Hand-over note: rear wheel with a five-speed gear hub

The customer builds town and trekking bicycles, many with a mid-motor. They want a bare rear wheel with five gears inside the hub, ready for tyre, sprocket and brake disc. Volume is 50,000 a year. It goes on middle-priced bicycles, so cost counts, but so do service returns.

**Use**
- 1,200 N on this wheel and 60 N m at the sprocket, outdoors, in rain and on salted roads.
- Top gear at least 2.3 times the lowest; no step over 32%.
- Drive must never drop out between gears, even with a badly set cable. When coasting, the chain stands still.
- A shift made under load must be accepted at the handlebar and go in when the rider eases off.
- Bare wheel no more than 3.2 kg; hub no more than 115 mm across, to clear the stays.
- Dealers true it with an ordinary spoke key.

**What it must fit**
- Tyres for a 622 x 20 rim to ISO 5775, with Schrader valves. Disc brake only.
- Frame: 135 mm between dropouts; axle ends threaded 3/8 inch x 26, with flats 8.1 mm across for non-turn washers and at least 20 mm of thread outside each dropout face.
- Sprocket: three lugs, 34.9 mm seat, 3 mm thick, held by a 2 mm wire snap ring; chain line 44.5 mm.
- Brake disc: 35 mm spline with a 30.6 mm x 24 tpi lockring, seated 22.5 mm inside the left dropout face.
- Their cable pulley drops over eight lugs on a 30 mm circle, one lug wider. Its fixing ring passes a four-eared 20 x 21 mm head and locks with a 45 degree turn. The shifter turns the pulley 22 degrees a gear and pulls with up to 1.5 N m. The hub must pull the cable back with at least 0.15 N m.

**Our side**
We have turning, milling, gear cutting, grinding, presswork, heat treatment and wheel building. Regular suppliers do castings, forgings, extrusions, sintered parts, mouldings, rubber, springs, bearings, welding and plating.

---

**What the loads come to**

The frame carries 600 N at each end of the axle. The hub's gears must react torque as well: in a top gear of 2.63, the frame takes 60 − 60/2.63 = 37 N m through the axle's flats. The brake is the hardest case for the spokes: 1,200 N × 0.8 friction × 0.35 m = 336 N m.

**Getting five gears inside 115 mm**

1. **Two step-up stages in series.** Each gives 1, 1.28 or 1.62, and together 1.00, 1.28, 1.62, 2.08 and 2.63. One stage would need four suns and planets with four rows of teeth. With a 14-tooth pinion it would also need a ring of about 99 teeth to reach 2.3. At module 0.8, with the same ring wall, shell and flange round it, that makes a 124 mm hub. Two 74-tooth rings fit inside a 104 mm flange.

2. **Tooth numbers.** The suns have 36 and 46 teeth, the stepped planets 24 and 14. All meshes share a 24 mm orbit radius. The ratios are 1 + (36/24)(14/74) = 1.28 and 1 + 46/74 = 1.62. Steps are 26 to 28%.

3. **Carrier in, ring out.** Three sprung pawls on each carrier push the ring directly when both suns are free. When a sun is held, the ring runs faster and overruns them. A lower path is therefore always waiting, so there is no neutral, and coasting overruns the same pawls, along with those that hold the suns. Roller clutches would be silent but need hardened, ground ramps; pawls sit in pressed seats. The price is clicking.

**Holding a sun from a fixed axle**

4. **Pawls in the axle.** Two opposite pawls rise into a ratchet in each sun's bore. Sliding dog clutches would need about 3 mm of stroke at each of four suns, and the stages already fill the 58 mm between driver and shell floor. The pulley's turning motion also suits pawls directly. The worst sun torque is 60 − 60/1.62 = 23 N m; each pawl pushes 6.7 mm off the axis, so it carries 23/2/0.0067 = 1.7 kN.

5. **Two curved combs fold the pawls.** They form a tube of 1.2 mm spring steel between the 16 mm axle and the suns. Their edges are staggered by 22 degrees, so each gear folds one more pair.

6. **A spring between cable and combs.** Loaded pawls can hold the combs back. The shift sleeve then runs up to 24.5 degrees ahead, more than one gear, and the saver spring finishes the shift later. A rigid link would refuse the shift at the handlebar. A return spring pulls the sleeve and cable back.

**Carrying the wheel round a turning driver**

7. **Three ball rings.** The shell's right side runs on the driver, and the driver on a cone fixed to the axle; the left side has its own cone. Screwing in the left cone sets all three. The right ring has 30 balls of 4.76 mm, on a circle large enough for the gears to enter through its cup.

8. **Axle in 42CrMo4.** At the left balls, 600 N × 25.5 mm = 15.3 N m. On the 8.3 mm thread core that is 270 MPa, against a yield near 900 MPa. But braking loads these balls harder: on a 160 mm disc, 336 N m takes at least 336/0.08 = 4,200 N. About 3,400 N of that reaches the left dropout, and by the same sum would put some 1,500 MPa in the bare core, far past its yield. The clamped cone takes part of the bending. Unless a full calculation, with fatigue at the thread's notch, clears the axle before release, it needs a thicker core here and a larger thread for the cone.

9. **Sealing.** Lip seals run on both cones and on the driver. Two rubber V-rings close the shift plate. The dust cap and driver cap overlap in front of the main seal.

**Spokes and rim**

10. **32 spokes of 2.0 mm, three-cross.** Radial spokes cannot pass torque until the hub winds up. Crossed, each pulls 45 mm off the axis, so braking changes its tension by 336/(32 × 0.045) = 233 N, or 470 N if the left side took it all. A tension of 1,100 N covers that alone; what the wheel's load takes off the lowest spokes has still to be added.

11. **Double-wall rim in 6061.** The section is 25 mm wide and 18.4 mm deep, with a 2.6 mm spoke bed. Access holes of 8.5 mm let the nipples in from the tyre side.

**Making 50,000 a year**

- Rim: extruded, rolled, butt welded, aged, drilled, anodised. Its walls are 1.3 to 2.6 mm thick round a single void.
- Shell: 6061 forged, turned all over, its spline shaved by dies; a relief groove behind the spline takes the chips.
- Cups, cones, driver: 16MnCr5 forged or cold formed, carburised, ground. Tracks open along the axis.
- Suns and planets: cold formed, hobbed, carburised. A hob needs run-out, so each planet is a wheel splined on a pinion.
- Ring gears, carriers, coupling plates, pawls: sintered, with every pressed shape open along the pressing direction. Holes for pins, dowels and pawl springs are drilled or reamed afterwards.
- Combs and sleeve: blanked from strip, curled, hardened. Shift plate, spring collar and keyed washers: blanked.
- Axle: cold extruded, threads rolled, milled, hardened. Nipples, spacer and locknuts: cold formed.
- Spokes: headed, bent and thread rolled. Driver cap: drawn. Dust cap: moulded in PP. V-rings: moulded in nitrile.
- Guide ring: sintered bronze, soaked in oil.
- Saver, return and pawl springs: coiled from spring wire.
- Bought: caged ball rings, lip seals, circlip, planet pins, slotted spring dowels.

**Order of assembly**

1. Build each stage on its carrier: pins, dowels, springs, pawls, ring gear, large sun, timed planets, small sun. Close the first with the driver, already carrying the greased right ball ring, and the second with a coupling plate.
2. Lay springs and sun pawls in the axle, one row at a time, each under its comb. Add collar, saver spring, sleeve with its wound return spring, and the right cone with its balls.
3. Slide both stages on from the left with the pawls folded; fit guide ring and circlip. Add right seal, V-rings, shift plate, spacer, washer and locknut.
4. Press the left cup, last coupling plate with its dowels, and right cup into the shell. Insert the gear unit from the right. The right balls must come in on the driver: their inner edge stands at the ring gears' own radius, 34.9 mm.
5. Fit the left balls, seal, cone, washer and locknut; set the play. Push on the sealed dust cap and the driver cap.
6. Lace, tension and true.

**Check against the brief**

- Range 2.63 (least 2.3), largest step 28% (most 32%): met.
- No neutral, chain still when coasting: met by the layout.
- Mass 2.83 kg of 3.2: met. Hub 104 mm across, of 115: met.
- Rim, frame, sprocket, disc and pulley fits: met, with a 622 x 20 rim, 135 mm over locknuts, 8.1 mm flats, sprocket centre at 44.5 mm, disc face 22.5 mm in, lugs on 30 mm and a 20 x 21 mm head; 26 mm of thread stands outside each dropout face.
- Ordinary spoke key: met, with 3.3 mm squares on the nipples.
- Cable return: the spring gives 169 N mm/rad × 85 degrees = 0.25 N m in top gear, of the 0.15 asked, before the friction of coil and seals: to be tested.
- Shift under load: for one gear the two springs ask 0.5 + 0.8 = 1.3 N m of the shifter's 1.5, which leaves 0.2 N m for friction: to be tested. I estimate that the shift goes in once sprocket torque drops below 5 to 10 N m. A second gear taken without easing off is **missed**: the lost motion is used up, and forcing it takes an estimated 2.2 N m at 30 N m of pedalling. Before release the lost motion must grow to all four shifts, 4 × 22 = 88 degrees, with a softer saver spring to stay within the shifter's 1.5 N m; room for that spring has still to be found. The model doesn't have this change yet: it still has the 24.5 degrees and the stiffer spring.
- 1,200 N: to be tested. At the axle's left end the plain load is covered but braking is not, as point 8 shows. On the right the chain's pull adds to the load, and I estimate 375 MPa in the right cone beside its windows. Fatigue there, and in the flatted axle inside it, has to be calculated first.
- 60 N m: to be tested. The weak place is the small sun, whose two pawls bend its thin rim. I estimate 490 MPa at its tooth roots, above the 400 MPa I aimed for and no better than level with the fatigue limit of case-hardened teeth, about 430 to 500 MPa. The rim must get thicker, by a shallower ratchet or a larger sun.
- Rain and salt: to be tested. A greased gap of 0.05 mm along the axle's flats has no seal; it needs an O-ring or sealant, which the model lacks.
- Cost: not costed; the parts must be priced at 50,000 a year.
- Service returns: not shown; gears, pawls and ball tracks need a life test.

Spoke tension will also settle the edges of the rim's nipple holes slightly, as there are no eyelets. This stays open until the lost tension is measured; if wheels go slack, the rim needs eyelets or a thicker bed.

design.py (build123d, millimetres) builds the pieces and their assembly, and ends with product, the parts list, where each made piece names the folder of its shop programs. Part 1 of 2:

FILE: design.py
"""Rear bicycle wheel with a five-speed gear hub: two like step-up stages in series, each 1, 1.28 or 1.62.

Round pieces are drawn about z, drive side up; forward is clockwise. A profile lists (r, z) or (r, z, corner radius).
"""
from math import acos, asin, atan2, cos, degrees, pi, radians, sin, tan

from build123d import *


# Rim: ISO 5775 622-20, with a Schrader valve hole
RIM_R, BEAD_R, APEX_R, RIM_W, RIM_INNER_W = 317.4, 311, 299, 25, 20
WELL_R, RIM_WALL, SIDE_WALL, BED_WALL, HOOK_H = 307.5, 1.3, 1.6, 2.6, 2.4
ACCESS_D, NIPPLE_HOLE_D, VALVE_D, VALVE_ANGLE, DRILL_SLOPE = 8.5, 4.4, 8.5, -87, 31
NIPPLE_SEAT_R = 301

# Spokes: three-cross, FG 2.3 thread; straight at the last crossing
SPOKES, CROSSES, SPOKE_D, SPOKE_L = 32, 3, 2, 289
ELBOW, ELBOW_R, HEAD_D, HEAD_H = 4.3, 2.2, 3.8, 1
SPOKE_THREAD_D, SPOKE_PITCH, SPOKE_THREAD_L = 2.3, 0.45, 10
NIPPLE_D, NIPPLE_SHANK, NIPPLE_AF, SQUARE_L = 4, 10.5, 3.3, 4.5
NIPPLE_HEAD_D, NIPPLE_HEAD_H, SLOT_W, SLOT_H, COUNTERBORE_D, COUNTERBORE_L = 6.2, 3, 1.2, 1, 2.35, 4.5

# Axle: 135 mm dropouts, 3/8 x 26 thread, flats for non-turn washers
OVER_LOCKNUTS, AXLE_L, THREAD_D, THREAD_PITCH, FLATS = 135, 187, 9.525, 0.977, 8.1
NUT_D, NUT_AF, NUT_H, WASHER_T = 19.5, 17, 4, 2.5
NUT_Z = OVER_LOCKNUTS / 2 - NUT_H
WASHER_Z = NUT_Z - WASHER_T
AXLE_R, AXLE_END_Z, JOURNAL_R, CONE_Z, SHOULDER_FILLET = 8, -36.8, 5.5, 44, 0.8
LEFT_THREAD_Z, LEFT_FLATS_Z, RIGHT_FLATS_Z, FLATS_FILLET = -39.6, -59, 47, 1.5
RUN, END_PLAY = 0.1, 0.2  # a side, and along the axis

# Gears
MODULE, PRESSURE_ANGLE, SHIFT, BACKLASH = 0.8, 20, 0.3, 0.06
SMALL_SUN, LARGE_SUN, PINION, WHEEL, RING, PLANETS = 36, 46, 14, 24, 74, 3
ORBIT_R = MODULE * (LARGE_SUN + PINION) / 2
WHEEL_W, PINION_W, PINION_TIP, HUB_R, SMALL_HUB_L, LARGE_HUB_L = 7, 16.3, 0.9, 13, 2.9, 5.1
RING_R, RING_LEAD_W, RING_LEAD_H = 34.9, 2.2, 1.5  # its lead-in folds the drive pawls and finds the coupling plate
SPLINES, SPLINE_R, SPLINE_DEPTH, SPLINE_W, SPLINE_FLANK, SPLINE_PLAY = 30, 31, 1.4, 2.6, 5, 0.2
PLATE_T, CARRIER_T, SEAT_DEPTH, POST_W, POST_ANGLE = 4, 8, 6.2, 8.6, 26
PIN_D, PIN_L, PIN_HOLE_D, PIN_SLIP_D, PINION_BORE = 5, 28, 4.98, 5.03, 5.05  # pressed in the carrier, sliding in its closing plate
DOWEL_D, DOWEL_L, DOWEL_WALL, DOWEL_HOLE_L = 5, 10, 1, 6.2
WHEEL_BORE_R, WHEEL_PLAY, MARK_D, MARK_R, MARK_DEPTH = 5.3, 0.08, 1, 7.6, 0.3
GAP = PINION_W + 2 * END_PLAY  # between a carrier and the plate that closes it
STAGE_L = GAP + CARRIER_T + 0.3 + PLATE_T
DRIVER_Z = 21
STAGE_Z = [DRIVER_Z, DRIVER_Z - STAGE_L]  # each stage hangs from the underside of its closing plate
FLOOR_Z = DRIVER_Z - 2 * STAGE_L
MESH_Z = -WHEEL_W - 2 * END_PLAY  # in a stage: upper face of the large sun and the ring gear

# Pawls and their springs
SUN_PIVOT, SUN_KNUCKLE_R, SUN_PAWL_L, SUN_PAWL_W, TRUNNION_L, SUN_LIFT = (3, 6), 1.2, 7.2, 7.4, 1.8, 33  # the blade clears its notch at both ends of the combs' end play
SUN_WAIST, SUN_NOSE = 0.4, 0.8  # heights of the pawl's hollow back over its centre line
GROOVE_W, POCKET_W, SUN_SPRING_X, RATCHET_TEETH, RATCHET_FILLET = 2.5, 7.8, -2, 12, 1
POCKET_Y = SUN_PIVOT[1] - GROOVE_W / 2
PAWL_Z = [FLOOR_Z + 13 + k * STAGE_L / 2 for k in range(4)]  # large and small sun of the second stage, then of the first
DRIVE_PIVOT_R, DRIVE_ANGLE, DRIVE_TILT, DRIVE_FOLD, DRIVE_TIP = 27, -21.9, 19.5, 12, 62
DRIVE_KNUCKLE_R, DRIVE_PAWL_L, DRIVE_PAWL_T, DRIVE_PAWL_W, DRIVE_SPRING_X = 1.9, 10, 2, 6, 5.5
SPRING_D, SPRING_WIRE, SPRING_L, SPRING_HOLE_D = 2.8, 0.3, 8, 3

# Shift parts
STEP, OVERTRAVEL = 22, 3  # the combs' turn for each gear, and beyond the lowest
FOLD_ORDER = [2, 3, 0, 1]  # steps that pass before each pair of sun pawls is folded
TRAVEL = len(FOLD_ORDER) * STEP + OVERTRAVEL
COMB_R, COMB_T, CORNER_R, NOTCH_W = AXLE_R + RUN, 1.2, 0.4, 9
COMB_BACK, SOCKET_END, FIRST_EDGE, FINGER_TIP, BAND_BACK = -58, -46, 84, 133, -3  # angles
LEG_BACK, LEG_FRONT, SEAM = 117.5, 152.5, 19  # angles; the sleeve's dogs are its legs' other ends
LOST_MOTION = BAND_BACK + 180 - LEG_FRONT  # more than a step, so the cable can take a gear while loaded pawls hold the combs back
COMB_Z, BAND_Z, DOG_L, SLEEVE_L, FENCE_Z, LEG_FILLET, COLLAR_T, COLLAR_R = -32.7, 29.2, 2, 12, 43, 0.8, 1, 12.3
SUN_BORE_R = COMB_R + COMB_T + 0.4
WINDOW_R, WINDOW_W, CONE_FLATS_Z = 8.25, 2.5, 48.6
GUIDE_R, GUIDE_L, GUIDE_WEB = 12.9, 4.5, 1.5
CLIP_T, CLIP_GROOVE_D, CLIP_GROOVE_W, CLIP_BACK, CLIP_LUG, CLIP_HOLE_D = 1, 15.2, 1.1, 2.2, 3.7, 1.7  # DIN 471 on a 16 mm shaft

# Torsion springs of DH wire, stress relieved
COIL_R, COIL_PITCH, HOOK_R, HOOK_TIP_R, HOOK_SLOT_R, HOOK_SLOT_W = 11.1, 1.9, 2.2, AXLE_R, 6.4, 1.8  # the hooks reach down to the axle, since their load lifts them
SAVER_WIRE, SAVER_TURNS, SAVER_Z, SAVER_PRELOAD = 1.8, 2, 26.1, 45
RETURN_WIRE, RETURN_TURNS, RETURN_Z, RETURN_PRELOAD = 1.6, 5.5, 32.4, 85

# Shift plate for the cable pulley, and the spacer whose square keys the pulley's bracket and takes its bayonet ring
SHIFT_PLATE_Z, SHIFT_PLATE_T, SHIFT_PLATE_R, LUG_R, LUG_W, LUGS = 53, 2, 13, 15, 5, 8
MASTER_LUG_W = 7  # times the pulley
NECK_R, SPACER_R, SPACER_FLANGE, SPACER_FLATS, EAR_R, EAR_T, BAYONET_R, BAYONET_W = 7.8, 12.6, 1.2, (20, 21), 11.5, 1.2, 9.8, 1.1
LIP_GAP, LIP_H = 1.4, 1.7  # beside the shift plate, and the free height of its seals
SHIFT_SEAL = [(9.4, 0), (12.2, 0), (12.2, 0.8), (10.5, 0.85), (11.5, LIP_H - 0.3), (11.3, LIP_H), (9.4, 1.1)]

# Ball rings as (ball, count, radius of the cup's wall, z)
LEFT_BALLS, RIGHT_BALLS, DRIVER_BALLS = (6.35, 8, 13, -42), (4.76, 30, 39.7, 29.6), (3.5, 20, 14.5, 46)
CONFORMITY, TRACK_END = 0.53, 20  # the driver bearing's tracks stop this many degrees short of a quarter circle
LEFT_SEAL, RIGHT_SEAL, MAIN_SEAL, SEAL_W = (10, 13), (12, 15), (20, 23.5), 4  # radii of land and bore
LEFT_CUP_R, LEFT_CUP_L, NOSE_R, LEDGE_T, LEFT_CONE_Z, CONE_FLATS_L = 14.5, 12.6, 13.5, 1.5, -40.5, 4
RIGHT_CUP_R, CUP_LIP_R, CUP_LIP_L, CUP_SEAT_L, BEAD_Z, BEAD_H, BEAD_GROOVE_W = 39.5, 41.3, 5, 7, 1.8, 0.4, 1.5

# Shell, with a 35 mm centre-lock rotor spline and its 30.6 x 24 tpi lockring thread
FLANGE_R, FLANGE_T, LEFT_FLANGE_Z, RIGHT_FLANGE_Z = 52, 3, -31, 27
FLANGE_TAPER, TAPER_R = 1.6, 46.8  # the outer faces fall away under the spokes
HOLE_R, HOLE_D, COUNTERSINK_D, WAIST_R, BARREL_R, BARREL_Z = 46.3, 2.6, 3.4, 37.6, 42, 12
INNER_SINK = Pos(0, 0, -FLANGE_T) * Rot(0, -10, 0)  # leans, so that its tool passes the other flange
ROTOR_END_Z, ROTOR_FACE_Z, ROTOR_R, ROTOR_TEETH, ROTOR_L = -56, -45, 17.5, 60, 9
ROTOR_MODULE, ROTOR_SHIFT, ROTOR_PLAY = 0.6, -0.4, 0.14  # involute teeth, topped to the spline's diameter
RELIEF_R = 16.9  # chip room for the dies that shave the spline
LOCKRING_D, LOCKRING_PITCH, LOCKRING_L = 30.6, 1.058, 6.5

# Driver: 34.9 mm seat for a three-lug sprocket 3 mm thick, which a snap ring of 2 mm round wire holds against the shoulder
SPROCKET_R, SPROCKET_Z, SPROCKET_T, SNAP_WIRE, DRIVER_END_Z = 17.45, 43, 3, 2, 52.5
LUG_GROOVES, LUG_GROOVE_D, LUG_GROOVE_R = 3, 6.4, 16.1
GUARD_Z, GUARD_W, GUARD_R = 50.6, 0.9, 17.05  # the groove that a chain guard snaps into
CAP_SEAT_R, CAP_SEAT_Z, CAP_T, WEB_R, WEB_Z, RIM_Z = 19, 37, 0.6, 31.5, 26, 33.6
RECESS_R, RECESS_Z, RECESS_L = 14, 24.5, 18  # clears the torsion springs, which their hooks draw off centre


def polar(r, angle, centre=(0, 0)):
    return centre[0] + r * cos(radians(angle)), centre[1] + r * sin(radians(angle))


def track(balls):
    """Radius of a ball track, and how far its walls stand from the balls' centres at 45 degrees of contact."""
    radius = CONFORMITY * balls[0]
    return radius, radius - (radius - balls[0] / 2) * sin(pi / 4)


def tip_r(teeth, shift=0):
    return MODULE * (teeth / 2 + 1 + shift)


def from_face(z, profile):
    """A profile given in the hub's z, measured from the piece's own face."""
    return [(r, height - z, *radius) for r, height, *radius in profile]


def short_track(wall, edge):
    """Corner and end of a track of the driver bearing, from the radius of its wall to that of its edge."""
    way = 1 if edge > wall else -1
    corner = DRIVER_BALLS[3] + way * (DRIVER_REACH - DRIVER_TRACK + DRIVER_TRACK * tan(radians(45 - TRACK_END / 2)))
    return [(wall, corner, DRIVER_TRACK), (edge, corner + (edge - wall) * tan(radians(TRACK_END)))]


LEFT_TRACK, LEFT_REACH = track(LEFT_BALLS)
RIGHT_TRACK, RIGHT_REACH = track(RIGHT_BALLS)
DRIVER_TRACK, DRIVER_REACH = track(DRIVER_BALLS)
BORE_R = HUB_R + RUN
BLANK_R = (THREAD_D - 0.65 * THREAD_PITCH) / 2

SHELL_LEFT = [(ROTOR_R - 0.4, ROTOR_END_Z), (ROTOR_R, ROTOR_END_Z + 0.4), (ROTOR_R, ROTOR_END_Z + ROTOR_L),
              (RELIEF_R, ROTOR_END_Z + ROTOR_L), (RELIEF_R, ROTOR_FACE_Z), (22, ROTOR_FACE_Z), (23, -44.4), (31, -44.4, 3),
              (38, -39, 3), (38, LEFT_FLANGE_Z, 2), (TAPER_R, LEFT_FLANGE_Z), (FLANGE_R, LEFT_FLANGE_Z + FLANGE_TAPER, 0.6)]
SHELL_WAIST = [(FLANGE_R, LEFT_FLANGE_Z + FLANGE_T, 0.6), (WAIST_R, LEFT_FLANGE_Z + FLANGE_T, 4.5), (BARREL_R, BARREL_Z, 60),
               (BARREL_R, RIGHT_FLANGE_Z - FLANGE_T, 2), (FLANGE_R, RIGHT_FLANGE_Z - FLANGE_T, 0.6)]
SHELL_RIGHT = [(FLANGE_R, RIGHT_FLANGE_Z - FLANGE_TAPER, 0.6), (TAPER_R, RIGHT_FLANGE_Z), (RIGHT_CUP_R + 0.6, RIGHT_FLANGE_Z)]
SHELL_BORE = [(RIGHT_CUP_R, RIGHT_FLANGE_Z - 0.6), (RIGHT_CUP_R, BARREL_Z), (RING_R + 0.4, -24), (RING_R + 0.4, FLOOR_Z, 0.6), (NOSE_R, FLOOR_Z)]
SHELL_NOSE = [(NOSE_R, FLOOR_Z - LEDGE_T), (LEFT_CUP_R, FLOOR_Z - LEDGE_T), (LEFT_CUP_R, ROTOR_END_Z + LOCKRING_L),
              (LOCKRING_D / 2, ROTOR_END_Z + LOCKRING_L), (LOCKRING_D / 2, ROTOR_END_Z)]

# Driver: its rim is the cone of the right ball ring and its bore the cup of its own
DRIVER_CONE_R = RIGHT_BALLS[2] - 2 * RIGHT_REACH
DRIVER_RIM = from_face(DRIVER_Z, [(WEB_R, DRIVER_Z), (DRIVER_CONE_R, WEB_Z),
                                  (DRIVER_CONE_R, RIGHT_BALLS[3] + RIGHT_REACH, RIGHT_TRACK), (38, RIGHT_BALLS[3] + RIGHT_REACH), (38, RIM_Z)])
DRIVER_DISH = from_face(DRIVER_Z, [(32, RIM_Z), (31.2, WEB_Z, 3), (21.6, WEB_Z, 2.5), (20.9, RIM_Z + 0.3)])
DRIVER_LAND = from_face(DRIVER_Z, [(MAIN_SEAL[0], RIM_Z + 0.3), (MAIN_SEAL[0], CAP_SEAT_Z - 0.8), (CAP_SEAT_R + 0.4, CAP_SEAT_Z)])
DRIVER_NECK = from_face(DRIVER_Z, [(CAP_SEAT_R, CAP_SEAT_Z), (CAP_SEAT_R, SPROCKET_Z - 0.8), (CAP_SEAT_R - 0.3, SPROCKET_Z), (SPROCKET_R, SPROCKET_Z),
                                   (SPROCKET_R, DRIVER_END_Z - 0.5), (SPROCKET_R - 0.5, DRIVER_END_Z)])
DRIVER_MOUTH = from_face(DRIVER_Z, [(RIGHT_SEAL[1] + 0.3, DRIVER_END_Z), (RIGHT_SEAL[1], DRIVER_END_Z - 0.5), (RIGHT_SEAL[1], DRIVER_END_Z - SEAL_W)])
DRIVER_BORE = from_face(DRIVER_Z, [(DRIVER_BALLS[2], DRIVER_END_Z - SEAL_W), *short_track(DRIVER_BALLS[2], BORE_R), (BORE_R, DRIVER_Z)])

# Cups, pressed into the shell
RIGHT_CUP_SEAT_R, LEFT_CUP_SEAT_R = RIGHT_CUP_R + 0.05, LEFT_CUP_R + 0.03
RIGHT_CUP_OUT = [(RIGHT_CUP_SEAT_R - 0.3, -CUP_SEAT_L), (RIGHT_CUP_SEAT_R, 1 - CUP_SEAT_L), (RIGHT_CUP_SEAT_R, 0, 0.6), (CUP_LIP_R, 0),
                 (CUP_LIP_R, CUP_LIP_L - 1), (CUP_LIP_R - 0.6, CUP_LIP_L)]
RIGHT_CUP_IN = [(RIGHT_BALLS[2], CUP_LIP_L), (RIGHT_BALLS[2], RIGHT_BALLS[3] - RIGHT_REACH - RIGHT_FLANGE_Z, RIGHT_TRACK),
                (RING_R + 0.9, RIGHT_BALLS[3] - RIGHT_REACH - RIGHT_FLANGE_Z), (RING_R + 0.9, -CUP_SEAT_L)]
LEFT_CUP_FLOOR = FLOOR_Z - LEFT_BALLS[3] - LEFT_REACH
LEFT_CUP_OUT = [(NOSE_R - 0.2, 0), (NOSE_R - 0.2, LEDGE_T), (LEFT_CUP_SEAT_R - 0.3, LEDGE_T), (LEFT_CUP_SEAT_R, LEDGE_T + 0.8), (LEFT_CUP_SEAT_R, LEFT_CUP_L)]
LEFT_CUP_IN = [(LEFT_BALLS[2], LEFT_CUP_L), (LEFT_BALLS[2], LEFT_CUP_FLOOR, LEFT_TRACK), (9, LEFT_CUP_FLOOR), (9, 0)]

# Cones, each with a land for its seal; the right one clears the fillet at the axle's shoulder
LEFT_CONE_L, LEFT_CONE_R, LEFT_SHOULDER = WASHER_Z + LEFT_CONE_Z, LEFT_BALLS[2] - 2 * LEFT_REACH, LEFT_CONE_Z - LEFT_BALLS[3] + LEFT_REACH
LEFT_CONE_OUT = [(LEFT_CONE_R, 0), (LEFT_CONE_R, LEFT_SHOULDER, LEFT_TRACK), (LEFT_SEAL[0], LEFT_SHOULDER), (LEFT_SEAL[0], LEFT_CONE_L)]
SPACER_Z, RIGHT_CONE_R = SHIFT_PLATE_Z - LIP_GAP, DRIVER_BALLS[2] - 2 * DRIVER_REACH
RIGHT_CONE_L, CONE_RIM_R, CONE_RIM_Z = SPACER_Z - CONE_Z, RIGHT_SEAL[0] + 0.5, DRIVER_END_Z - SEAL_W + RUN
RIGHT_CONE_OUT = from_face(CONE_Z, [(RIGHT_CONE_R, CONE_Z), *short_track(RIGHT_CONE_R, CONE_RIM_R), (CONE_RIM_R, CONE_RIM_Z),
                                    (RIGHT_SEAL[0], CONE_RIM_Z), (RIGHT_SEAL[0], SPACER_Z - 0.6), (RIGHT_SEAL[0] - 0.3, SPACER_Z)])
RIGHT_CONE_IN = from_face(CONE_Z, [(0, CONE_FLATS_Z), (JOURNAL_R + RUN / 2, CONE_FLATS_Z), (JOURNAL_R + RUN / 2, CONE_Z + SHOULDER_FILLET),
                                   (JOURNAL_R + RUN / 2 + SHOULDER_FILLET, CONE_Z)])

# Axle between its threads, and the circlip that shuts the gear stages in
AXLE_BODY = [(BLANK_R, LEFT_THREAD_Z), (BLANK_R, LEFT_THREAD_Z + 0.6, 1), (AXLE_R, AXLE_END_Z), (AXLE_R, CONE_Z), (JOURNAL_R, CONE_Z, SHOULDER_FILLET),
             (JOURNAL_R, WASHER_Z - 2.5), (BLANK_R, WASHER_Z - 0.7), (BLANK_R, WASHER_Z + 0.8)]
GUIDE_Z = COMB_Z - END_PLAY - GUIDE_WEB

# Ring gear: teeth above, spline below
RING_END_Z, RING_STEP_Z = END_PLAY - STAGE_L, END_PLAY - GAP

# Dust cap, tight on the right cup and snapped into its groove, with a collar for the main seal; driver cap, pressed on the driver
DUST_CAP_OUT = [(43, 0.2), (42.8, 5.8, 1), (39.6, 8.9, 2), (34.8, 9, 0.8), (34.6, 10.5, 0.5), (33.2, 10.5, 0.5), (33.1, 9, 0.5)]
DUST_FLOOR = 7.3
DUST_COLLAR = [(25, 9, 0.5), (24.9, DUST_FLOOR + SEAL_W + 1, 0.5), (22.3, DUST_FLOOR + SEAL_W + 1), (22.3, DUST_FLOOR + SEAL_W),
               (MAIN_SEAL[1], DUST_FLOOR + SEAL_W, 0.4), (MAIN_SEAL[1], DUST_FLOOR + 1.2), (MAIN_SEAL[1] + 0.3, DUST_FLOOR)]
DUST_CAP_IN = [(39, DUST_FLOOR, 1), (CUP_LIP_R - 0.1, CUP_LIP_L + 0.1, 0.5), (CUP_LIP_R - 0.05, BEAD_Z + 0.6, 0.15),
               (CUP_LIP_R - BEAD_H, BEAD_Z + 0.6), (CUP_LIP_R - BEAD_H, BEAD_Z - 0.2), (CUP_LIP_R + 0.1, 0.2)]
CAP_R, CAP_BORE_R, CAP_BEND_R = 32.7, CAP_SEAT_R - 0.05, 1.2
CAP_STEPS = [(23.2, 4.6), (24.8, 3.4), (28.2, 3.4), (29.8, 2.2)]  # corners of the two pressed steps on the outer face
CAP_OUT = [(CAP_BORE_R, 0), (CAP_BORE_R, CAP_STEPS[0][1], CAP_BEND_R + CAP_T), *[(r, z, 2) for r, z in CAP_STEPS],
           (CAP_R, CAP_STEPS[-1][1], CAP_BEND_R + CAP_T), (CAP_R, 0)]


def outline(corners):
    """A face from corners, each rounded by its own radius."""
    with BuildSketch() as face:
        with BuildLine():
            Polyline(*[corner[:2] for corner in corners], close=True)
        make_face()
        for x, y, *radius in corners:
            if radius:
                fillet(face.vertices().sort_by_distance((x, y, 0))[0], radius[0])
    return face.sketch


def turned(profile):
    with BuildPart() as body:
        with BuildSketch(Plane.XZ):
            add(outline(profile))
        revolve(axis=Axis.Z)
    return body.part


def sector(inner, outer, start, end):
    with BuildSketch() as face:
        with BuildLine():
            CenterArc((0, 0), inner, start, end - start)
            CenterArc((0, 0), outer, start, end - start)
            for angle in (start, end):
                Line(polar(inner, angle), polar(outer, angle))
        make_face()
    return face.sketch


def two_flats(d, across):
    with BuildSketch() as face:
        Circle(d / 2)
        Rectangle(d, across, mode=Mode.INTERSECT)
    return face.sketch

def gear(teeth, shift=0, thinned=BACKLASH, tip=1, root=1.25, rounding=0.35, module=MODULE, phase=0):
    """Involute teeth, the first on +x; tip, root and rounding are in modules, phase in teeth."""
    pressure, pitch_r = radians(PRESSURE_ANGLE), module * teeth / 2
    base, top, bottom = pitch_r * cos(pressure), pitch_r + module * (shift + tip), pitch_r + module * (shift - root)
    foot = max(base, bottom + rounding * module)

    def flank(tooth, side, r):
        roll = acos(base / r)
        half = (pi / 2 + 2 * shift * tan(pressure) - thinned / module) / teeth + tan(pressure) - pressure - tan(roll) + roll
        return polar(r, 360 * (tooth + phase) / teeth + side * degrees(half))

    edges = []
    for k in range(teeth):
        rise, fall = ([flank(k, side, r) for r in (foot, 0.6 * foot + 0.4 * top, top)] for side in (-1, 1))
        gap = fall[0], polar(bottom, 360 * (k + phase + 0.5) / teeth), flank(k + 1, -1, foot)
        edges += [Edge.make_three_point_arc(*rise), Edge.make_line(rise[2], fall[2]), Edge.make_three_point_arc(*fall[::-1]), Edge.make_three_point_arc(*gap)]
    return Face(Wire(edges))


def ring_teeth():
    return gear(RING, SHIFT, thinned=-BACKLASH, tip=1.25, root=1, rounding=0, phase=0.5)


def wheel_bore():
    """The pinion's teeth as a sliding spline, centred on the flanks."""
    root = PINION / 2 + SHIFT - WHEEL_BORE_R / MODULE
    return Rot(0, 0, -180 / WHEEL) * gear(PINION, SHIFT, thinned=BACKLASH - WHEEL_PLAY, tip=PINION_TIP + 0.1, root=root, rounding=0, phase=0.5)


def spline(play=0):
    """The ring gear's spline, whose steep flanks are also the drive pawls' ratchet."""
    root, half, run_in = SPLINE_R + SPLINE_DEPTH - play, SPLINE_W / 2 - play / 2, 2 * SPLINE_DEPTH
    spread = half + run_in * tan(radians(SPLINE_FLANK))
    with BuildSketch() as face:
        Circle(SPLINE_R - play)
        with PolarLocations(0, SPLINES):
            Polygon((root - run_in, -spread), (root, -half), (root, half), (root - run_in, spread), align=None)
    return face.sketch


def sun_ratchet():
    """Each holding face stands square to the raised pawl, so that only friction holds a loaded pawl against the comb. The roots are round, since the pawls bend the rim."""
    square = 180 - SUN_LIFT + 1.5
    low, root = (polar(reach, square + 90, polar(SUN_PAWL_L + 0.04, square, SUN_PIVOT)) for reach in (1.3, -1.8))
    ramp = polar(SUN_BORE_R - 0.3, degrees(atan2(root[1], root[0])) - 14)
    with BuildSketch() as face:
        Circle(SUN_BORE_R)
        with PolarLocations(0, RATCHET_TEETH):
            add(outline([ramp, (*root, RATCHET_FILLET), low]))
    return face.sketch


def keyed_bore(back, front):
    """Bore of the collar or the shift plate, with two keyways between these angles."""
    with BuildSketch() as face:
        Circle(COMB_R)
        with PolarLocations(0, 2):
            add(sector(COMB_R - 1, COMB_R + COMB_T + RUN, back - 1, front + 1))
    return face.sketch


def coil(wire, first, last, z, last_r=HOOK_TIP_R):
    """A torsion spring between hooks that point at the axis from these angles: its wire, hand, coiled angle and tips."""
    angle = abs(last - first) - 2 * HOOK_TURN
    return wire, 1 if last > first else -1, angle, Vector(*polar(HOOK_TIP_R, first), z), Vector(*polar(last_r, last), z + COIL_PITCH * angle / 360)


def lacing():
    """For each spoke: the planes of its flange hole, its elbow and its nipple. Leading spokes have their heads inside."""
    # Lacing sets each elbow by 5 degrees, so that its crook lies in the countersink. Left square here, the leading ones dip into the flange
    for k in range(SPOKES):
        side, leading = (1, -1)[k % 2], k % 4 in (0, 3)
        angle = VALVE_ANGLE + (0.5 - k) * 360 / SPOKES
        hole = Vector(polar(HOLE_R, angle + (1 if leading else -1) * CROSSES * 720 / SPOKES))
        outer = RIGHT_FLANGE_Z if side > 0 else LEFT_FLANGE_Z
        through = Vector(0, 0, side if leading else -side)
        head, seat = hole + Vector(0, 0, outer - side * FLANGE_T * leading), Vector(polar(NIPPLE_SEAT_R, angle))
        pull = (seat - hole).normalized()
        tilt = asin(ELBOW / (seat - head).length) - asin((seat - head).normalized().dot(through))
        head += pull * (-1 if leading else 1) * (HOLE_D - SPOKE_D) / 2 - through * HEAD_D / 2 * abs(sin(tilt))
        elbow = head + (through * cos(tilt) + pull * sin(tilt)) * ELBOW
        along = (seat - elbow).normalized()
        across = head - elbow - along * (head - elbow).dot(along)
        yield Plane(hole + Vector(0, 0, outer), hole, (0, 0, side)), Plane(elbow, across, along), Plane(seat, across, along)


FLANGE_HOLES, ELBOWS, NIPPLES = zip(*lacing())
VALVE = Plane(polar(WELL_R, VALVE_ANGLE), z_dir=polar(1, VALVE_ANGLE))
PINS = [polar(ORBIT_R, 360 * k / PLANETS) for k in range(PLANETS)]
POSTS = [polar(ORBIT_R, 360 * (k + 0.5) / PLANETS) for k in range(PLANETS)]
SUN_SEATS = [Pos(0, 0, z) * Rot(0, 0, angle) for z in PAWL_Z for angle in (0, 180)]
DRIVE_SEATS = [Rot(0, 0, DRIVE_ANGLE + 360 * k / PLANETS) * Pos(DRIVE_PIVOT_R, 0, RUN - GAP - SEAT_DEPTH) * Rot(0, 0, DRIVE_TILT - 90) for k in range(PLANETS)]
SUN_SPRING_TOP = SUN_PIVOT[1] - SUN_KNUCKLE_R / cos(radians(SUN_LIFT)) + (SUN_PIVOT[0] - SUN_SPRING_X - SPRING_D / 2) * tan(radians(SUN_LIFT))
SUN_SPRING = Pos(SUN_SPRING_X, SUN_SPRING_TOP - SPRING_L) * Rot(-90, 0, 0)
DRIVE_SPRING = Pos(DRIVE_SPRING_X, -DRIVE_PAWL_T / 2 - SPRING_L, DRIVE_PAWL_W / 2) * Rot(-90, 0, 0)
WINDOW_LAP = degrees(((WINDOW_W / 2) ** 2 - (COMB_R + COMB_T - WINDOW_R) ** 2) ** 0.5 / (COMB_R + COMB_T / 2))
WINDOW_START, WINDOW_ANGLE = LEG_BACK + WINDOW_LAP, LEG_FRONT - LEG_BACK + TRAVEL - 2 * WINDOW_LAP
HOOK_TURN = degrees(asin(HOOK_R / (COIL_R - HOOK_R)))
KNEE_R, SAVER_LAP, RETURN_LAP = polar(COIL_R - HOOK_R, HOOK_TURN)[0], degrees(SAVER_WIRE / 2 / AXLE_R), degrees(RETURN_WIRE / 2 / AXLE_R)
SAVER_COIL = coil(SAVER_WIRE, BAND_BACK - SAVER_LAP, LEG_FRONT + SAVER_LAP + 360 * SAVER_TURNS, SAVER_Z)
RETURN_COIL = coil(RETURN_WIRE, LEG_FRONT + RETURN_LAP, 90 - 360 * RETURN_TURNS, RETURN_Z, HOOK_SLOT_R + RUN)
HOOK_SLOT_Z = RETURN_COIL[-1].Z - HOOK_SLOT_W / 2
MARK_AT = polar(MARK_R, -180 / WHEEL)
BASE = (Align.CENTER, Align.CENTER, Align.MIN)
TOP = (Align.CENTER, Align.CENTER, Align.MAX)


def rim_section():
    """x is the radius, y the width."""
    side, inner, hook, wall = RIM_W / 2, RIM_W / 2 - SIDE_WALL, RIM_INNER_W / 2, RIM_WALL
    half = [(APEX_R, 3.2, 6), (307.5, side, 12), (RIM_R, side, 1), (RIM_R, hook, 1), (RIM_R - HOOK_H, hook, 0.5), (RIM_R - HOOK_H - 0.6, inner, 0.5),
            (BEAD_R, inner, 0.5), (BEAD_R, 6.8, 1.5), (WELL_R, 3.6, 4)]
    void = [(APEX_R + BED_WALL, 4.1, 2), (307.2, inner - 0.7, 6), (BEAD_R - wall, inner, 0.5), (BEAD_R - wall, 7.3, 2.5), (WELL_R - wall, 4.1, 5)]
    with BuildSketch() as section:
        for corners, mode in ((half, Mode.ADD), (void, Mode.SUBTRACT)):
            add(outline(corners + [(r, -y, radius) for r, y, radius in corners[::-1]]), mode=mode)
    return section.sketch


def make_rim():
    """Rolled extrusion, flash-butt welded opposite the valve. The access drill's point seats each nipple."""
    slope = tan(radians(DRILL_SLOPE))
    drilling = turned([(0, -5), (NIPPLE_HOLE_D / 2, -5), (NIPPLE_HOLE_D / 2, (NIPPLE_HOLE_D - NIPPLE_D) / 2 * slope),
                       (ACCESS_D / 2, (ACCESS_D - NIPPLE_D) / 2 * slope), (ACCESS_D / 2, 14), (0, 14)])
    with BuildPart() as rim:
        with BuildSketch(Plane.XZ.rotated((0, 0, VALVE_ANGLE + 180))):
            add(rim_section())
        revolve(axis=Axis.Z)
        with Locations(*NIPPLES):
            add(drilling, mode=Mode.SUBTRACT)
        with Locations(VALVE):
            Cylinder(VALVE_D / 2, 24, mode=Mode.SUBTRACT)
    return rim.part


def make_spoke():
    with BuildPart() as spoke:
        with BuildLine():
            FilletPolyline((ELBOW, 0, 0), (0, 0, 0), (0, 0, SPOKE_L), radius=ELBOW_R)
        with BuildSketch(Plane.YZ.offset(ELBOW)):
            Circle(SPOKE_D / 2)
        sweep()
        with Locations(Plane.YZ.offset(ELBOW)):
            Cylinder(HEAD_D / 2, HEAD_H, align=BASE)
        with Locations((0, 0, SPOKE_L)):
            Cylinder(SPOKE_THREAD_D / 2, SPOKE_THREAD_L, align=TOP)
    return spoke.part


NIPPLE_OUT = [(NIPPLE_D / 2, -NIPPLE_SHANK), (NIPPLE_D / 2, 0), (NIPPLE_HEAD_D / 2, (NIPPLE_HEAD_D - NIPPLE_D) / 2 * tan(radians(DRILL_SLOPE))),
              (NIPPLE_HEAD_D / 2, NIPPLE_HEAD_H, 0.8)]


def make_nipple():
    with BuildPart() as nipple:
        add(turned(NIPPLE_OUT + [(SPOKE_THREAD_D / 2, NIPPLE_HEAD_H), (SPOKE_THREAD_D / 2, -NIPPLE_SHANK)]))
        with BuildSketch(Plane.XY.offset(-NIPPLE_SHANK)):
            Circle(NIPPLE_D)
            Rectangle(NIPPLE_AF, NIPPLE_AF, mode=Mode.SUBTRACT)
        extrude(amount=SQUARE_L, mode=Mode.SUBTRACT)
        with Locations((0, 0, -NIPPLE_SHANK)):
            Cylinder(COUNTERBORE_D / 2, COUNTERBORE_L, align=BASE, mode=Mode.SUBTRACT)
        with Locations((0, 0, NIPPLE_HEAD_H)):
            Box(2 * NIPPLE_HEAD_D, SLOT_W, SLOT_H, align=TOP, mode=Mode.SUBTRACT)
    return nipple.part


def rotor_teeth():
    return gear(ROTOR_TEETH, ROTOR_SHIFT, ROTOR_PLAY, module=ROTOR_MODULE)


def make_shell():
    sink = turned([(0, -1), (COUNTERSINK_D / 2 + 1, -1), (0, COUNTERSINK_D / 2)])
    spoke_hole = Cylinder(HOLE_D / 2, FLANGE_T, align=TOP) + Rot(180, 0, 0) * sink + INNER_SINK * sink
    with BuildPart() as shell:
        add(turned(SHELL_LEFT + SHELL_WAIST + SHELL_RIGHT + SHELL_BORE + SHELL_NOSE))
        with BuildSketch(Plane.XY.offset(ROTOR_END_Z)):
            Circle(ROTOR_R + 1)
            add(rotor_teeth(), mode=Mode.SUBTRACT)
        extrude(amount=ROTOR_L, mode=Mode.SUBTRACT)
        with Locations(*FLANGE_HOLES):
            add(spoke_hole, mode=Mode.SUBTRACT)
        with Locations(*[(x, y, FLOOR_Z) for x, y in PINS + POSTS]):
            Cylinder(DOWEL_D / 2, DOWEL_HOLE_L, align=TOP, mode=Mode.SUBTRACT)
    return shell.part


def make_right_cup():
    with BuildPart() as cup:
        add(turned(RIGHT_CUP_OUT + RIGHT_CUP_IN))
        with BuildSketch(Plane.XZ):  # groove for the dust cap's bead
            with Locations((CUP_LIP_R, BEAD_Z)):
                Rectangle(2 * (BEAD_H + RUN), BEAD_GROOVE_W)
        revolve(axis=Axis.Z, mode=Mode.SUBTRACT)
    return cup.part


def make_left_cup():
    return turned(LEFT_CUP_OUT + LEFT_CUP_IN)


def make_dust_cap():
    return turned(DUST_CAP_OUT + DUST_COLLAR + DUST_CAP_IN)


def pressed_wall(face):
    with BuildPart() as wall:
        with BuildSketch(Plane.XZ):
            with BuildLine():
                FilletPolyline([corner[:2] for corner in face], radius=[corner[2] for corner in face[1:-1]])
                offset(amount=CAP_T, side=Side.RIGHT)
            make_face()
        revolve(axis=Axis.Z)
    return wall.part


def make_driver_cap():
    return pressed_wall(CAP_OUT)


def make_driver():
    with BuildPart() as driver:
        add(turned(DRIVER_RIM + DRIVER_DISH + DRIVER_LAND + DRIVER_NECK + DRIVER_MOUTH + DRIVER_BORE))
        with BuildSketch(Plane.XZ):
            with Locations((SPROCKET_R, SPROCKET_Z + SPROCKET_T + SNAP_WIRE / 2 - DRIVER_Z)):
                Circle(SNAP_WIRE / 2)
            with Locations((GUARD_R, GUARD_Z - DRIVER_Z)):
                Rectangle(SPROCKET_R - GUARD_R, GUARD_W, align=Align.MIN)
            with Locations((0, RECESS_Z - DRIVER_Z)):
                Rectangle(RECESS_R, RECESS_L, align=Align.MIN)
        revolve(axis=Axis.Z, mode=Mode.SUBTRACT)
        with BuildSketch(Plane.XY.offset(SPROCKET_Z - DRIVER_Z)):
            with PolarLocations(LUG_GROOVE_R + LUG_GROOVE_D / 2, LUG_GROOVES):
                Circle(LUG_GROOVE_D / 2)
        extrude(amount=DRIVER_END_Z - SPROCKET_Z, mode=Mode.SUBTRACT)
        with Locations(*PINS):
            Hole(PIN_SLIP_D / 2)
        with Locations(*POSTS):
            Hole(DOWEL_D / 2)
    return driver.part

def make_axle():
    end, thread = AXLE_L / 2, THREAD_D / 2
    with BuildPart() as axle:
        add(turned([(0, -end), (thread - 0.8, -end), (thread, 0.8 - end), (thread, LEFT_THREAD_Z), *AXLE_BODY,
                    (thread, AXLE_BODY[-1][1]), (thread, end - 0.8), (thread - 0.8, end), (0, end)]), rotation=(0, 0, 90))
        with BuildSketch(Plane.YZ):
            with Locations(*[(side * (FLATS / 2 + 2), z) for side in (1, -1) for z in (RIGHT_FLATS_Z + end / 2, LEFT_FLATS_Z - end / 2)]):
                RectangleRounded(4, end, FLATS_FILLET)
        extrude(amount=AXLE_R, both=True, mode=Mode.SUBTRACT)
        with BuildSketch(Plane.XY.offset(GUIDE_Z)):
            Circle(AXLE_R + 1)
            Circle(CLIP_GROOVE_D / 2, mode=Mode.SUBTRACT)
        extrude(amount=-CLIP_GROOVE_W, mode=Mode.SUBTRACT)
        with BuildPart(mode=Mode.PRIVATE) as seat:
            with BuildSketch(Plane.XZ.offset(-POCKET_Y)):
                with Locations((SUN_PIVOT[0], 0)):
                    RectangleRounded(2 * AXLE_R, POCKET_W, 1.5, align=(Align.MAX, Align.CENTER))
            extrude(amount=-AXLE_R)
            with BuildSketch(Plane.XZ.offset(-POCKET_Y)):
                with Locations((SUN_PIVOT[0], 0)):
                    SlotCenterToCenter(SUN_PAWL_W + 2 * TRUNNION_L + END_PLAY, GROOVE_W, rotation=90)
            groove = extrude(amount=-AXLE_R, mode=Mode.PRIVATE)
            add(groove.fillet(GROOVE_W / 2 - 0.001, groove.edges().group_by(Axis.Y)[0]))
            with Locations(SUN_SPRING):
                Cylinder(SPRING_HOLE_D / 2, SPRING_L, align=BASE)
        with Locations(*SUN_SEATS):
            add(seat.part, mode=Mode.SUBTRACT)
        with BuildSketch(*[Plane.XZ.rotated((0, 0, angle)).offset(HOOK_SLOT_R) for angle in (0, 180)]):  # either slot takes the return spring's hook
            with Locations((0, CONE_Z)):
                RectangleRounded(HOOK_SLOT_W, 2 * (CONE_Z - HOOK_SLOT_Z), 0.75)
        extrude(amount=AXLE_R, mode=Mode.SUBTRACT)
    return axle.part


def make_right_cone():
    with BuildPart() as cone:
        add(turned(RIGHT_CONE_OUT + [(0, RIGHT_CONE_L)] + RIGHT_CONE_IN))
        with BuildSketch():
            add(two_flats(2 * JOURNAL_R + RUN, FLATS + RUN))
            with PolarLocations(0, 2):  # the windows' ends stop the shift sleeve
                SlotArc(Edge.make_circle(WINDOW_R, start_angle=WINDOW_START, end_angle=WINDOW_START + WINDOW_ANGLE), WINDOW_W)
        extrude(amount=RIGHT_CONE_L, mode=Mode.SUBTRACT)
    return cone.part


def make_left_cone():
    with BuildPart() as cone:
        add(turned(LEFT_CONE_OUT + [(THREAD_D / 2, LEFT_CONE_L), (THREAD_D / 2, 0)]))
        with BuildSketch(Plane.XY.offset(LEFT_CONE_L)):
            Circle(LEFT_SEAL[0] + 1)
            Rectangle(3 * LEFT_SEAL[0], NUT_AF, mode=Mode.SUBTRACT)
        extrude(amount=-CONE_FLATS_L, mode=Mode.SUBTRACT)
    return cone.part


SPACER_NECK_L, SPACER_L = SHIFT_PLATE_T + 2 * LIP_GAP, WASHER_Z - SPACER_Z


def spacer_head():
    with BuildSketch() as face:
        Circle(EAR_R)
        Rectangle(*SPACER_FLATS, rotation=45, mode=Mode.INTERSECT)
    return face.sketch


def make_spacer():
    """The pulley unit's fixing ring passes over the head, and turns 45 degrees in the groove under its four ears."""
    with BuildPart() as spacer:
        Cylinder(NECK_R, SPACER_NECK_L, align=BASE)
        with Locations((0, 0, SPACER_NECK_L)):
            Cylinder(SPACER_R, SPACER_FLANGE, align=BASE)
        with BuildSketch(Plane.XY.offset(SPACER_NECK_L)):
            add(spacer_head())
        extrude(amount=SPACER_L - SPACER_NECK_L)
        with BuildSketch(Plane.XY.offset(SPACER_L - EAR_T)):
            Circle(SPACER_R)
            Circle(BAYONET_R, mode=Mode.SUBTRACT)
        extrude(amount=-BAYONET_W, mode=Mode.SUBTRACT)
        with BuildSketch():
            add(two_flats(2 * JOURNAL_R + 2 * RUN, FLATS + 2 * RUN))
        extrude(amount=SPACER_L, mode=Mode.SUBTRACT)
    return spacer.part


def make_keyed_washer():
    with BuildPart() as washer:
        with BuildSketch():
            Circle(NUT_D / 2)
            add(two_flats(THREAD_D + 2 * RUN, FLATS + 2 * RUN), mode=Mode.SUBTRACT)
        extrude(amount=WASHER_T)
    return washer.part


NUT_OUT = [(NUT_D / 2, 0, 0.5), (NUT_D / 2, NUT_H, 0.5)]


def make_locknut():
    with BuildPart() as nut:
        add(turned(NUT_OUT + [(THREAD_D / 2, NUT_H), (THREAD_D / 2, 0)]))
        Box(NUT_D, NUT_AF, NUT_H, align=BASE, mode=Mode.INTERSECT)
    return nut.part


def make_sun(teeth, shift, gear_z, gear_w, hub_z):
    with BuildPart() as sun:
        with BuildSketch(Plane.XY.offset(gear_z)):
            add(gear(teeth, shift))
        extrude(amount=gear_w)
        with BuildSketch(Plane.XY.offset(gear_z)):
            Circle(HUB_R)
        extrude(amount=hub_z - gear_z)
        with BuildSketch():
            add(sun_ratchet())
        extrude(amount=STAGE_L, both=True, mode=Mode.SUBTRACT)
    return sun.part


SMALL_SUN_SIZES = SMALL_SUN, 0, -END_PLAY - WHEEL_W, WHEEL_W, SMALL_HUB_L - END_PLAY
LARGE_SUN_SIZES = LARGE_SUN, -SHIFT, END_PLAY - GAP, MESH_Z + GAP - END_PLAY, END_PLAY - GAP - LARGE_HUB_L


def make_small_sun():
    return make_sun(*SMALL_SUN_SIZES)


def make_large_sun():
    return make_sun(*LARGE_SUN_SIZES)


def make_planet_pinion():
    with BuildPart() as pinion:
        with BuildSketch():
            add(gear(PINION, SHIFT, tip=PINION_TIP))
            Circle(PINION_BORE / 2, mode=Mode.SUBTRACT)
        extrude(amount=-PINION_W)
    return pinion.part


def make_planet_wheel():
    """Splined on the pinion's teeth, between the closing plate and the large sun. The timing marks of a stage's three planets all point the same way."""
    with BuildPart() as wheel:
        with BuildSketch():
            add(gear(WHEEL))
            add(wheel_bore(), mode=Mode.SUBTRACT)
        extrude(amount=-WHEEL_W)
        with Locations(MARK_AT):
            Cone(0, MARK_D / 2, MARK_DEPTH, align=TOP, mode=Mode.SUBTRACT)
    return wheel.part


def make_ring_gear():
    with BuildPart() as ring:
        add(turned([(0, MESH_Z), (RING_R, MESH_Z), (RING_R, RING_END_Z), (SPLINE_R + RING_LEAD_W, RING_END_Z),
                    (SPLINE_R, RING_END_Z + RING_LEAD_H), (0, RING_END_Z + RING_LEAD_H)]))
        with BuildSketch(Plane.XY.offset(RING_STEP_Z)):
            add(ring_teeth())
        extrude(amount=MESH_Z - RING_STEP_Z, mode=Mode.SUBTRACT)
        with BuildSketch(Plane.XY.offset(RING_STEP_Z)):
            add(spline())
        extrude(amount=RING_END_Z - RING_STEP_Z, mode=Mode.SUBTRACT)
    return ring.part


def make_coupling_plate():
    with BuildPart() as plate:
        with BuildSketch():
            add(spline(SPLINE_PLAY))
            Circle(BORE_R, mode=Mode.SUBTRACT)
        extrude(amount=PLATE_T)
        with Locations(*PINS):
            Hole(PIN_SLIP_D / 2)
        with Locations(*POSTS):
            Hole(DOWEL_D / 2)
    return plate.part


def drive_pawl_seats():
    """Keyholes in the carrier's upper face; the ring gear's teeth shut the pawls in."""
    reach, half = DRIVE_PAWL_L + 1.5, DRIVE_PAWL_T / 2 + RUN
    with BuildSketch() as seat:
        Circle(DRIVE_KNUCKLE_R + RUN / 2)
        Polygon(polar(half, -90 - DRIVE_FOLD), polar(reach, -DRIVE_FOLD, polar(half, -90 - DRIVE_FOLD)), (reach, 5), (2.4, 5), (2.4, half + 0.1), (0, half + 0.1), align=None)
    with BuildSketch() as seats:
        with Locations(*[Pos(0, 0, -place.position.Z) * place for place in DRIVE_SEATS]):
            add(seat.sketch)
    return seats.sketch


def carrier_blank():
    """As sintered: a plate with three posts and three pawl seats."""
    with BuildPart() as carrier:
        with BuildSketch(Plane.XY.offset(-GAP)):
            Circle(SPLINE_R - SPLINE_PLAY)
            Circle(BORE_R, mode=Mode.SUBTRACT)
        extrude(amount=-CARRIER_T)
        with BuildSketch(Plane.XY.offset(-GAP)):
            with PolarLocations(0, PLANETS, 180 / PLANETS):
                SlotArc(Edge.make_circle(ORBIT_R, start_angle=-POST_ANGLE / 2, end_angle=POST_ANGLE / 2), POST_W)
        extrude(amount=GAP)
        with BuildSketch(Plane.XY.offset(-GAP)):
            add(drive_pawl_seats())
        extrude(amount=-SEAT_DEPTH, mode=Mode.SUBTRACT)
    return carrier.part


def make_carrier():
    with BuildPart() as carrier:
        add(carrier_blank())
        with Locations(*PINS):
            Hole(PIN_HOLE_D / 2)
        with Locations(*POSTS):
            Hole(DOWEL_D / 2, depth=DOWEL_HOLE_L)
        with Locations(*[place * DRIVE_SPRING for place in DRIVE_SEATS]):
            Cylinder(SPRING_HOLE_D / 2, SPRING_L, align=BASE, mode=Mode.SUBTRACT)
    return carrier.part


def make_sun_pawl():
    """Lies along -x as folded. The comb meets its hollow back halfway to the nose; the comb's fingers hold its trunnions down."""
    nose, chin = (polar(SUN_PAWL_L, 180 - degrees(asin(y / SUN_PAWL_L))) for y in (SUN_NOSE, -SUN_KNUCKLE_R))
    with BuildPart() as pawl:
        with BuildSketch():
            with BuildLine():
                ThreePointArc((-SUN_KNUCKLE_R / 2, SUN_NOSE + 0.2), (-SUN_PAWL_L / 2, SUN_WAIST), nose)
                RadiusArc(nose, chin, -SUN_PAWL_L)
                Polyline(chin, (0, -SUN_KNUCKLE_R), (-SUN_KNUCKLE_R / 2, SUN_NOSE + 0.2))
            make_face()
        extrude(amount=SUN_PAWL_W / 2, both=True)
        Cylinder(SUN_KNUCKLE_R, SUN_PAWL_W + 2 * TRUNNION_L)
    return pawl.part


def make_drive_pawl():
    half = DRIVE_PAWL_T / 2
    with BuildPart() as pawl:
        with BuildSketch():
            Circle(DRIVE_KNUCKLE_R)
            add(outline([(0, -half), (DRIVE_PAWL_L - DRIVE_PAWL_T / tan(radians(DRIVE_TIP)), -half), (DRIVE_PAWL_L, half, 0.25), (0, half)]))
        extrude(amount=DRIVE_PAWL_W)
    return pawl.part


def make_pawl_spring():
    with BuildPart() as spring:
        Cylinder(SPRING_D / 2, SPRING_L, align=BASE)
        Hole(SPRING_D / 2 - SPRING_WIRE)
    return spring.part


NOTCHES = [(z - NOTCH_W / 2, z + NOTCH_W / 2, FIRST_EDGE - k * STEP) for z, k in zip(PAWL_Z, FOLD_ORDER)]
FINGERS = list(zip([COMB_Z] + [high for _, high, _ in NOTCHES], [low for low, _, _ in NOTCHES]))
SPINE_Z, SLEEVE_Z, LEG_Z = NOTCHES[-1][1], BAND_Z + END_PLAY, SPACER_Z + SPACER_NECK_L - END_PLAY


def make_shift_comb():
    """Half a tube. Its notches differ by a step, so the sun pawls are folded in turn; its fingers lock in the other half's sockets against twisting."""
    with BuildPart() as comb:
        for back, front, low, high in ((COMB_BACK, FINGER_TIP, COMB_Z, SPINE_Z), (BAND_BACK, LEG_BACK, SPINE_Z, BAND_Z)):
            with BuildSketch(Plane.XY.offset(low)):
                add(sector(COMB_R, COMB_R + COMB_T, back, front))
            extrude(amount=high - low)
        cuts = [(*notch, FINGER_TIP + 1) for notch in NOTCHES] + [(low - RUN, high + RUN, COMB_BACK - 1, SOCKET_END) for low, high in FINGERS]
        for low, high, start, end in cuts:
            with BuildSketch(Plane.XY.offset(low)):
                add(sector(COMB_R - 1, COMB_R + 2, start, end))
            extrude(amount=high - low, mode=Mode.SUBTRACT)
        fillet(comb.edges().filter_by(lambda edge: edge.is_interior), CORNER_R)
    return comb.part


def make_shift_sleeve():
    """Its legs reach through the cone to the shift plate. Its dogs lie between the combs' bands, and both springs are hooked in its seam."""
    with BuildPart() as sleeve:
        with BuildSketch(Plane.XY.offset(SLEEVE_Z - DOG_L)):
            add(sector(COMB_R, COMB_R + COMB_T, LEG_FRONT + SEAM - 360, LEG_FRONT))
        extrude(amount=LEG_Z - SLEEVE_Z + DOG_L)
        for turn, top in ((0, SLEEVE_Z + SLEEVE_L), (180, FENCE_Z)):  # a slack return spring would land on the fence, and keep the cone off its seat
            for z, reach in ((SLEEVE_Z, -DOG_L), (top, LEG_Z)):
                with BuildSketch(Plane.XY.offset(z)):
                    add(sector(COMB_R - 1, COMB_R + 2, LEG_FRONT + turn, LEG_BACK + 180 + turn))
                extrude(amount=reach, mode=Mode.SUBTRACT)
        fillet(sleeve.edges().filter_by(lambda edge: edge.is_interior).filter_by_position(Axis.Z, SLEEVE_Z + 1, LEG_Z), LEG_FILLET)
    return sleeve.part


def make_spring_collar():
    """Holds the combs together under the saver spring."""
    with BuildPart() as collar:
        with BuildSketch():
            Circle(COLLAR_R)
            add(keyed_bore(BAND_BACK, LEG_BACK), mode=Mode.SUBTRACT)
        extrude(amount=COLLAR_T)
    return collar.part


def make_guide_ring():
    """Holds the combs' other ends together, centres the second carrier and keeps the stages on the axle."""
    with BuildPart() as ring:
        Cylinder(GUIDE_R, GUIDE_L, align=BASE)
        with Locations((0, 0, GUIDE_L)):
            CounterBoreHole(COMB_R, COMB_R + COMB_T + RUN, GUIDE_L - GUIDE_WEB)
    return ring.part


def make_circlip():
    bore = CLIP_GROOVE_D / 2
    with BuildPart() as clip:
        with BuildSketch():
            with Locations((-CLIP_BACK / 4, 0)):
                Circle(bore + 0.75 * CLIP_BACK)
            add(sector(bore, bore + CLIP_LUG, -30, 30))
            Circle(bore, mode=Mode.SUBTRACT)
            add(sector(bore - 1, bore + 2 * CLIP_LUG, -10, 10), mode=Mode.SUBTRACT)
            with Locations(*[polar(bore + CLIP_LUG / 2, angle) for angle in (20, -20)]):
                Circle(CLIP_HOLE_D / 2, mode=Mode.SUBTRACT)
        extrude(amount=-CLIP_T)
    return clip.part


def make_shift_plate():
    """The cable pulley sits on its lugs, one way only."""
    with BuildPart() as plate:
        with BuildSketch():
            Circle(SHIFT_PLATE_R)
            for count, width in ((LUGS, LUG_W), (1, MASTER_LUG_W)):
                with PolarLocations(LUG_R, count, -360 / LUGS):
                    RectangleRounded(LUG_W, width, 0.8, align=(Align.MAX, Align.CENTER))
            add(keyed_bore(LEG_BACK, LEG_FRONT), mode=Mode.SUBTRACT)
        extrude(amount=SHIFT_PLATE_T)
    return plate.part


def make_shift_seal():
    """A V-ring at its free height: its base lies on the shift plate, and its lip keeps water out of the cone's windows."""
    return turned(SHIFT_SEAL)


def torsion_spring(wire, hand, angle, first, last):
    start = degrees(atan2(first.Y, first.X)) + hand * HOOK_TURN
    helix = Rot(0, 0, start) * Edge.make_helix(COIL_PITCH, COIL_PITCH * angle / 360, COIL_R, (0, 0, first.Z), lefthand=hand < 0)
    with BuildPart() as spring:
        with BuildLine():
            add(helix)
            for tip, end in ((first, helix @ 0), (last, helix @ 1)):
                outward = Vector(tip.X, tip.Y).normalized()
                knee = outward * KNEE_R + Vector(0, 0, tip.Z)
                Line(tip, knee)
                TangentArc(knee, end, tangent=outward)
        with BuildSketch(Plane(first, z_dir=(first.X, first.Y))):
            Circle(wire / 2)
        sweep(is_frenet=True)
    return spring.part


def make_saver_spring():
    """Draws the combs after the sleeve. While loaded pawls hold them back it stores the shift, and it makes it when the pedals pass dead centre."""
    return torsion_spring(*SAVER_COIL)


def make_return_spring():
    """From the sleeve to the axle. It is wound on the sleeve beforehand, and its upper hook waits behind a leg until it enters its slot."""
    return torsion_spring(*RETURN_COIL)


def make_ball_ring(balls):
    d, count, wall, _ = balls
    pitch_r = wall - track(balls)[1]
    with BuildPart() as ring:
        Cylinder(pitch_r + 0.3, d / 2)
        Hole(pitch_r - 0.3)
        with PolarLocations(pitch_r, count):
            Sphere(d / 2)
    return ring.part


def make_lip_seal(shaft_r, bore_r):
    """As fitted: when free it is larger than its bore, and its lip smaller than its shaft."""
    return turned([(bore_r, 0), (bore_r, SEAL_W), (shaft_r + 0.8, SEAL_W), (shaft_r, 1.2), (shaft_r, 0.6), (shaft_r + 0.6, 0.6),
                   (shaft_r + 1.5, SEAL_W - 1), (bore_r - 1, SEAL_W - 1), (bore_r - 1, 0)])


def make_planet_pin():
    with BuildPart() as pin:
        Cylinder(PIN_D / 2, PIN_L, align=BASE)
        chamfer(pin.edges().filter_by(GeomType.CIRCLE), PIN_D / 10)
    return pin.part

def make_dowel():
    """A slotted spring pin as fitted, 5.5 across when free; it takes up the scatter of the holes."""
    with BuildPart() as dowel:
        Cylinder((DOWEL_D + RUN / 2) / 2, DOWEL_L, align=BASE)
        chamfer(dowel.edges().filter_by(GeomType.CIRCLE), DOWEL_D / 10)
        Hole(DOWEL_D / 2 - DOWEL_WALL)
        Box(DOWEL_D, DOWEL_WALL / 2, DOWEL_L, align=(Align.MIN, Align.CENTER, Align.MIN), mode=Mode.SUBTRACT)
    return dowel.part


if __name__ == "__main__":
    hub = Plane((0, 0, RIM_R), x_dir=(0, 1, 0), z_dir=(1, 0, 0)).location

    def at(z, turn=0):
        return hub * Pos(0, 0, z) * Rot(0, 0, turn)

    def leftward(z, turn=0):
        return at(z, turn) * Rot(180, 0, 0)

    stages = [at(z) for z in STAGE_Z]
    planets = [stage * Pos(x, y, -END_PLAY) for stage in stages for x, y in PINS]
    drive_seats = [stage * seat for stage in stages for seat in DRIVE_SEATS]
    sun_pivots = [hub * seat * Pos(*SUN_PIVOT) for seat in SUN_SEATS]

    pawl_springs = [hub * seat * SUN_SPRING for seat in SUN_SEATS] + [seat * DRIVE_SPRING for seat in drive_seats]
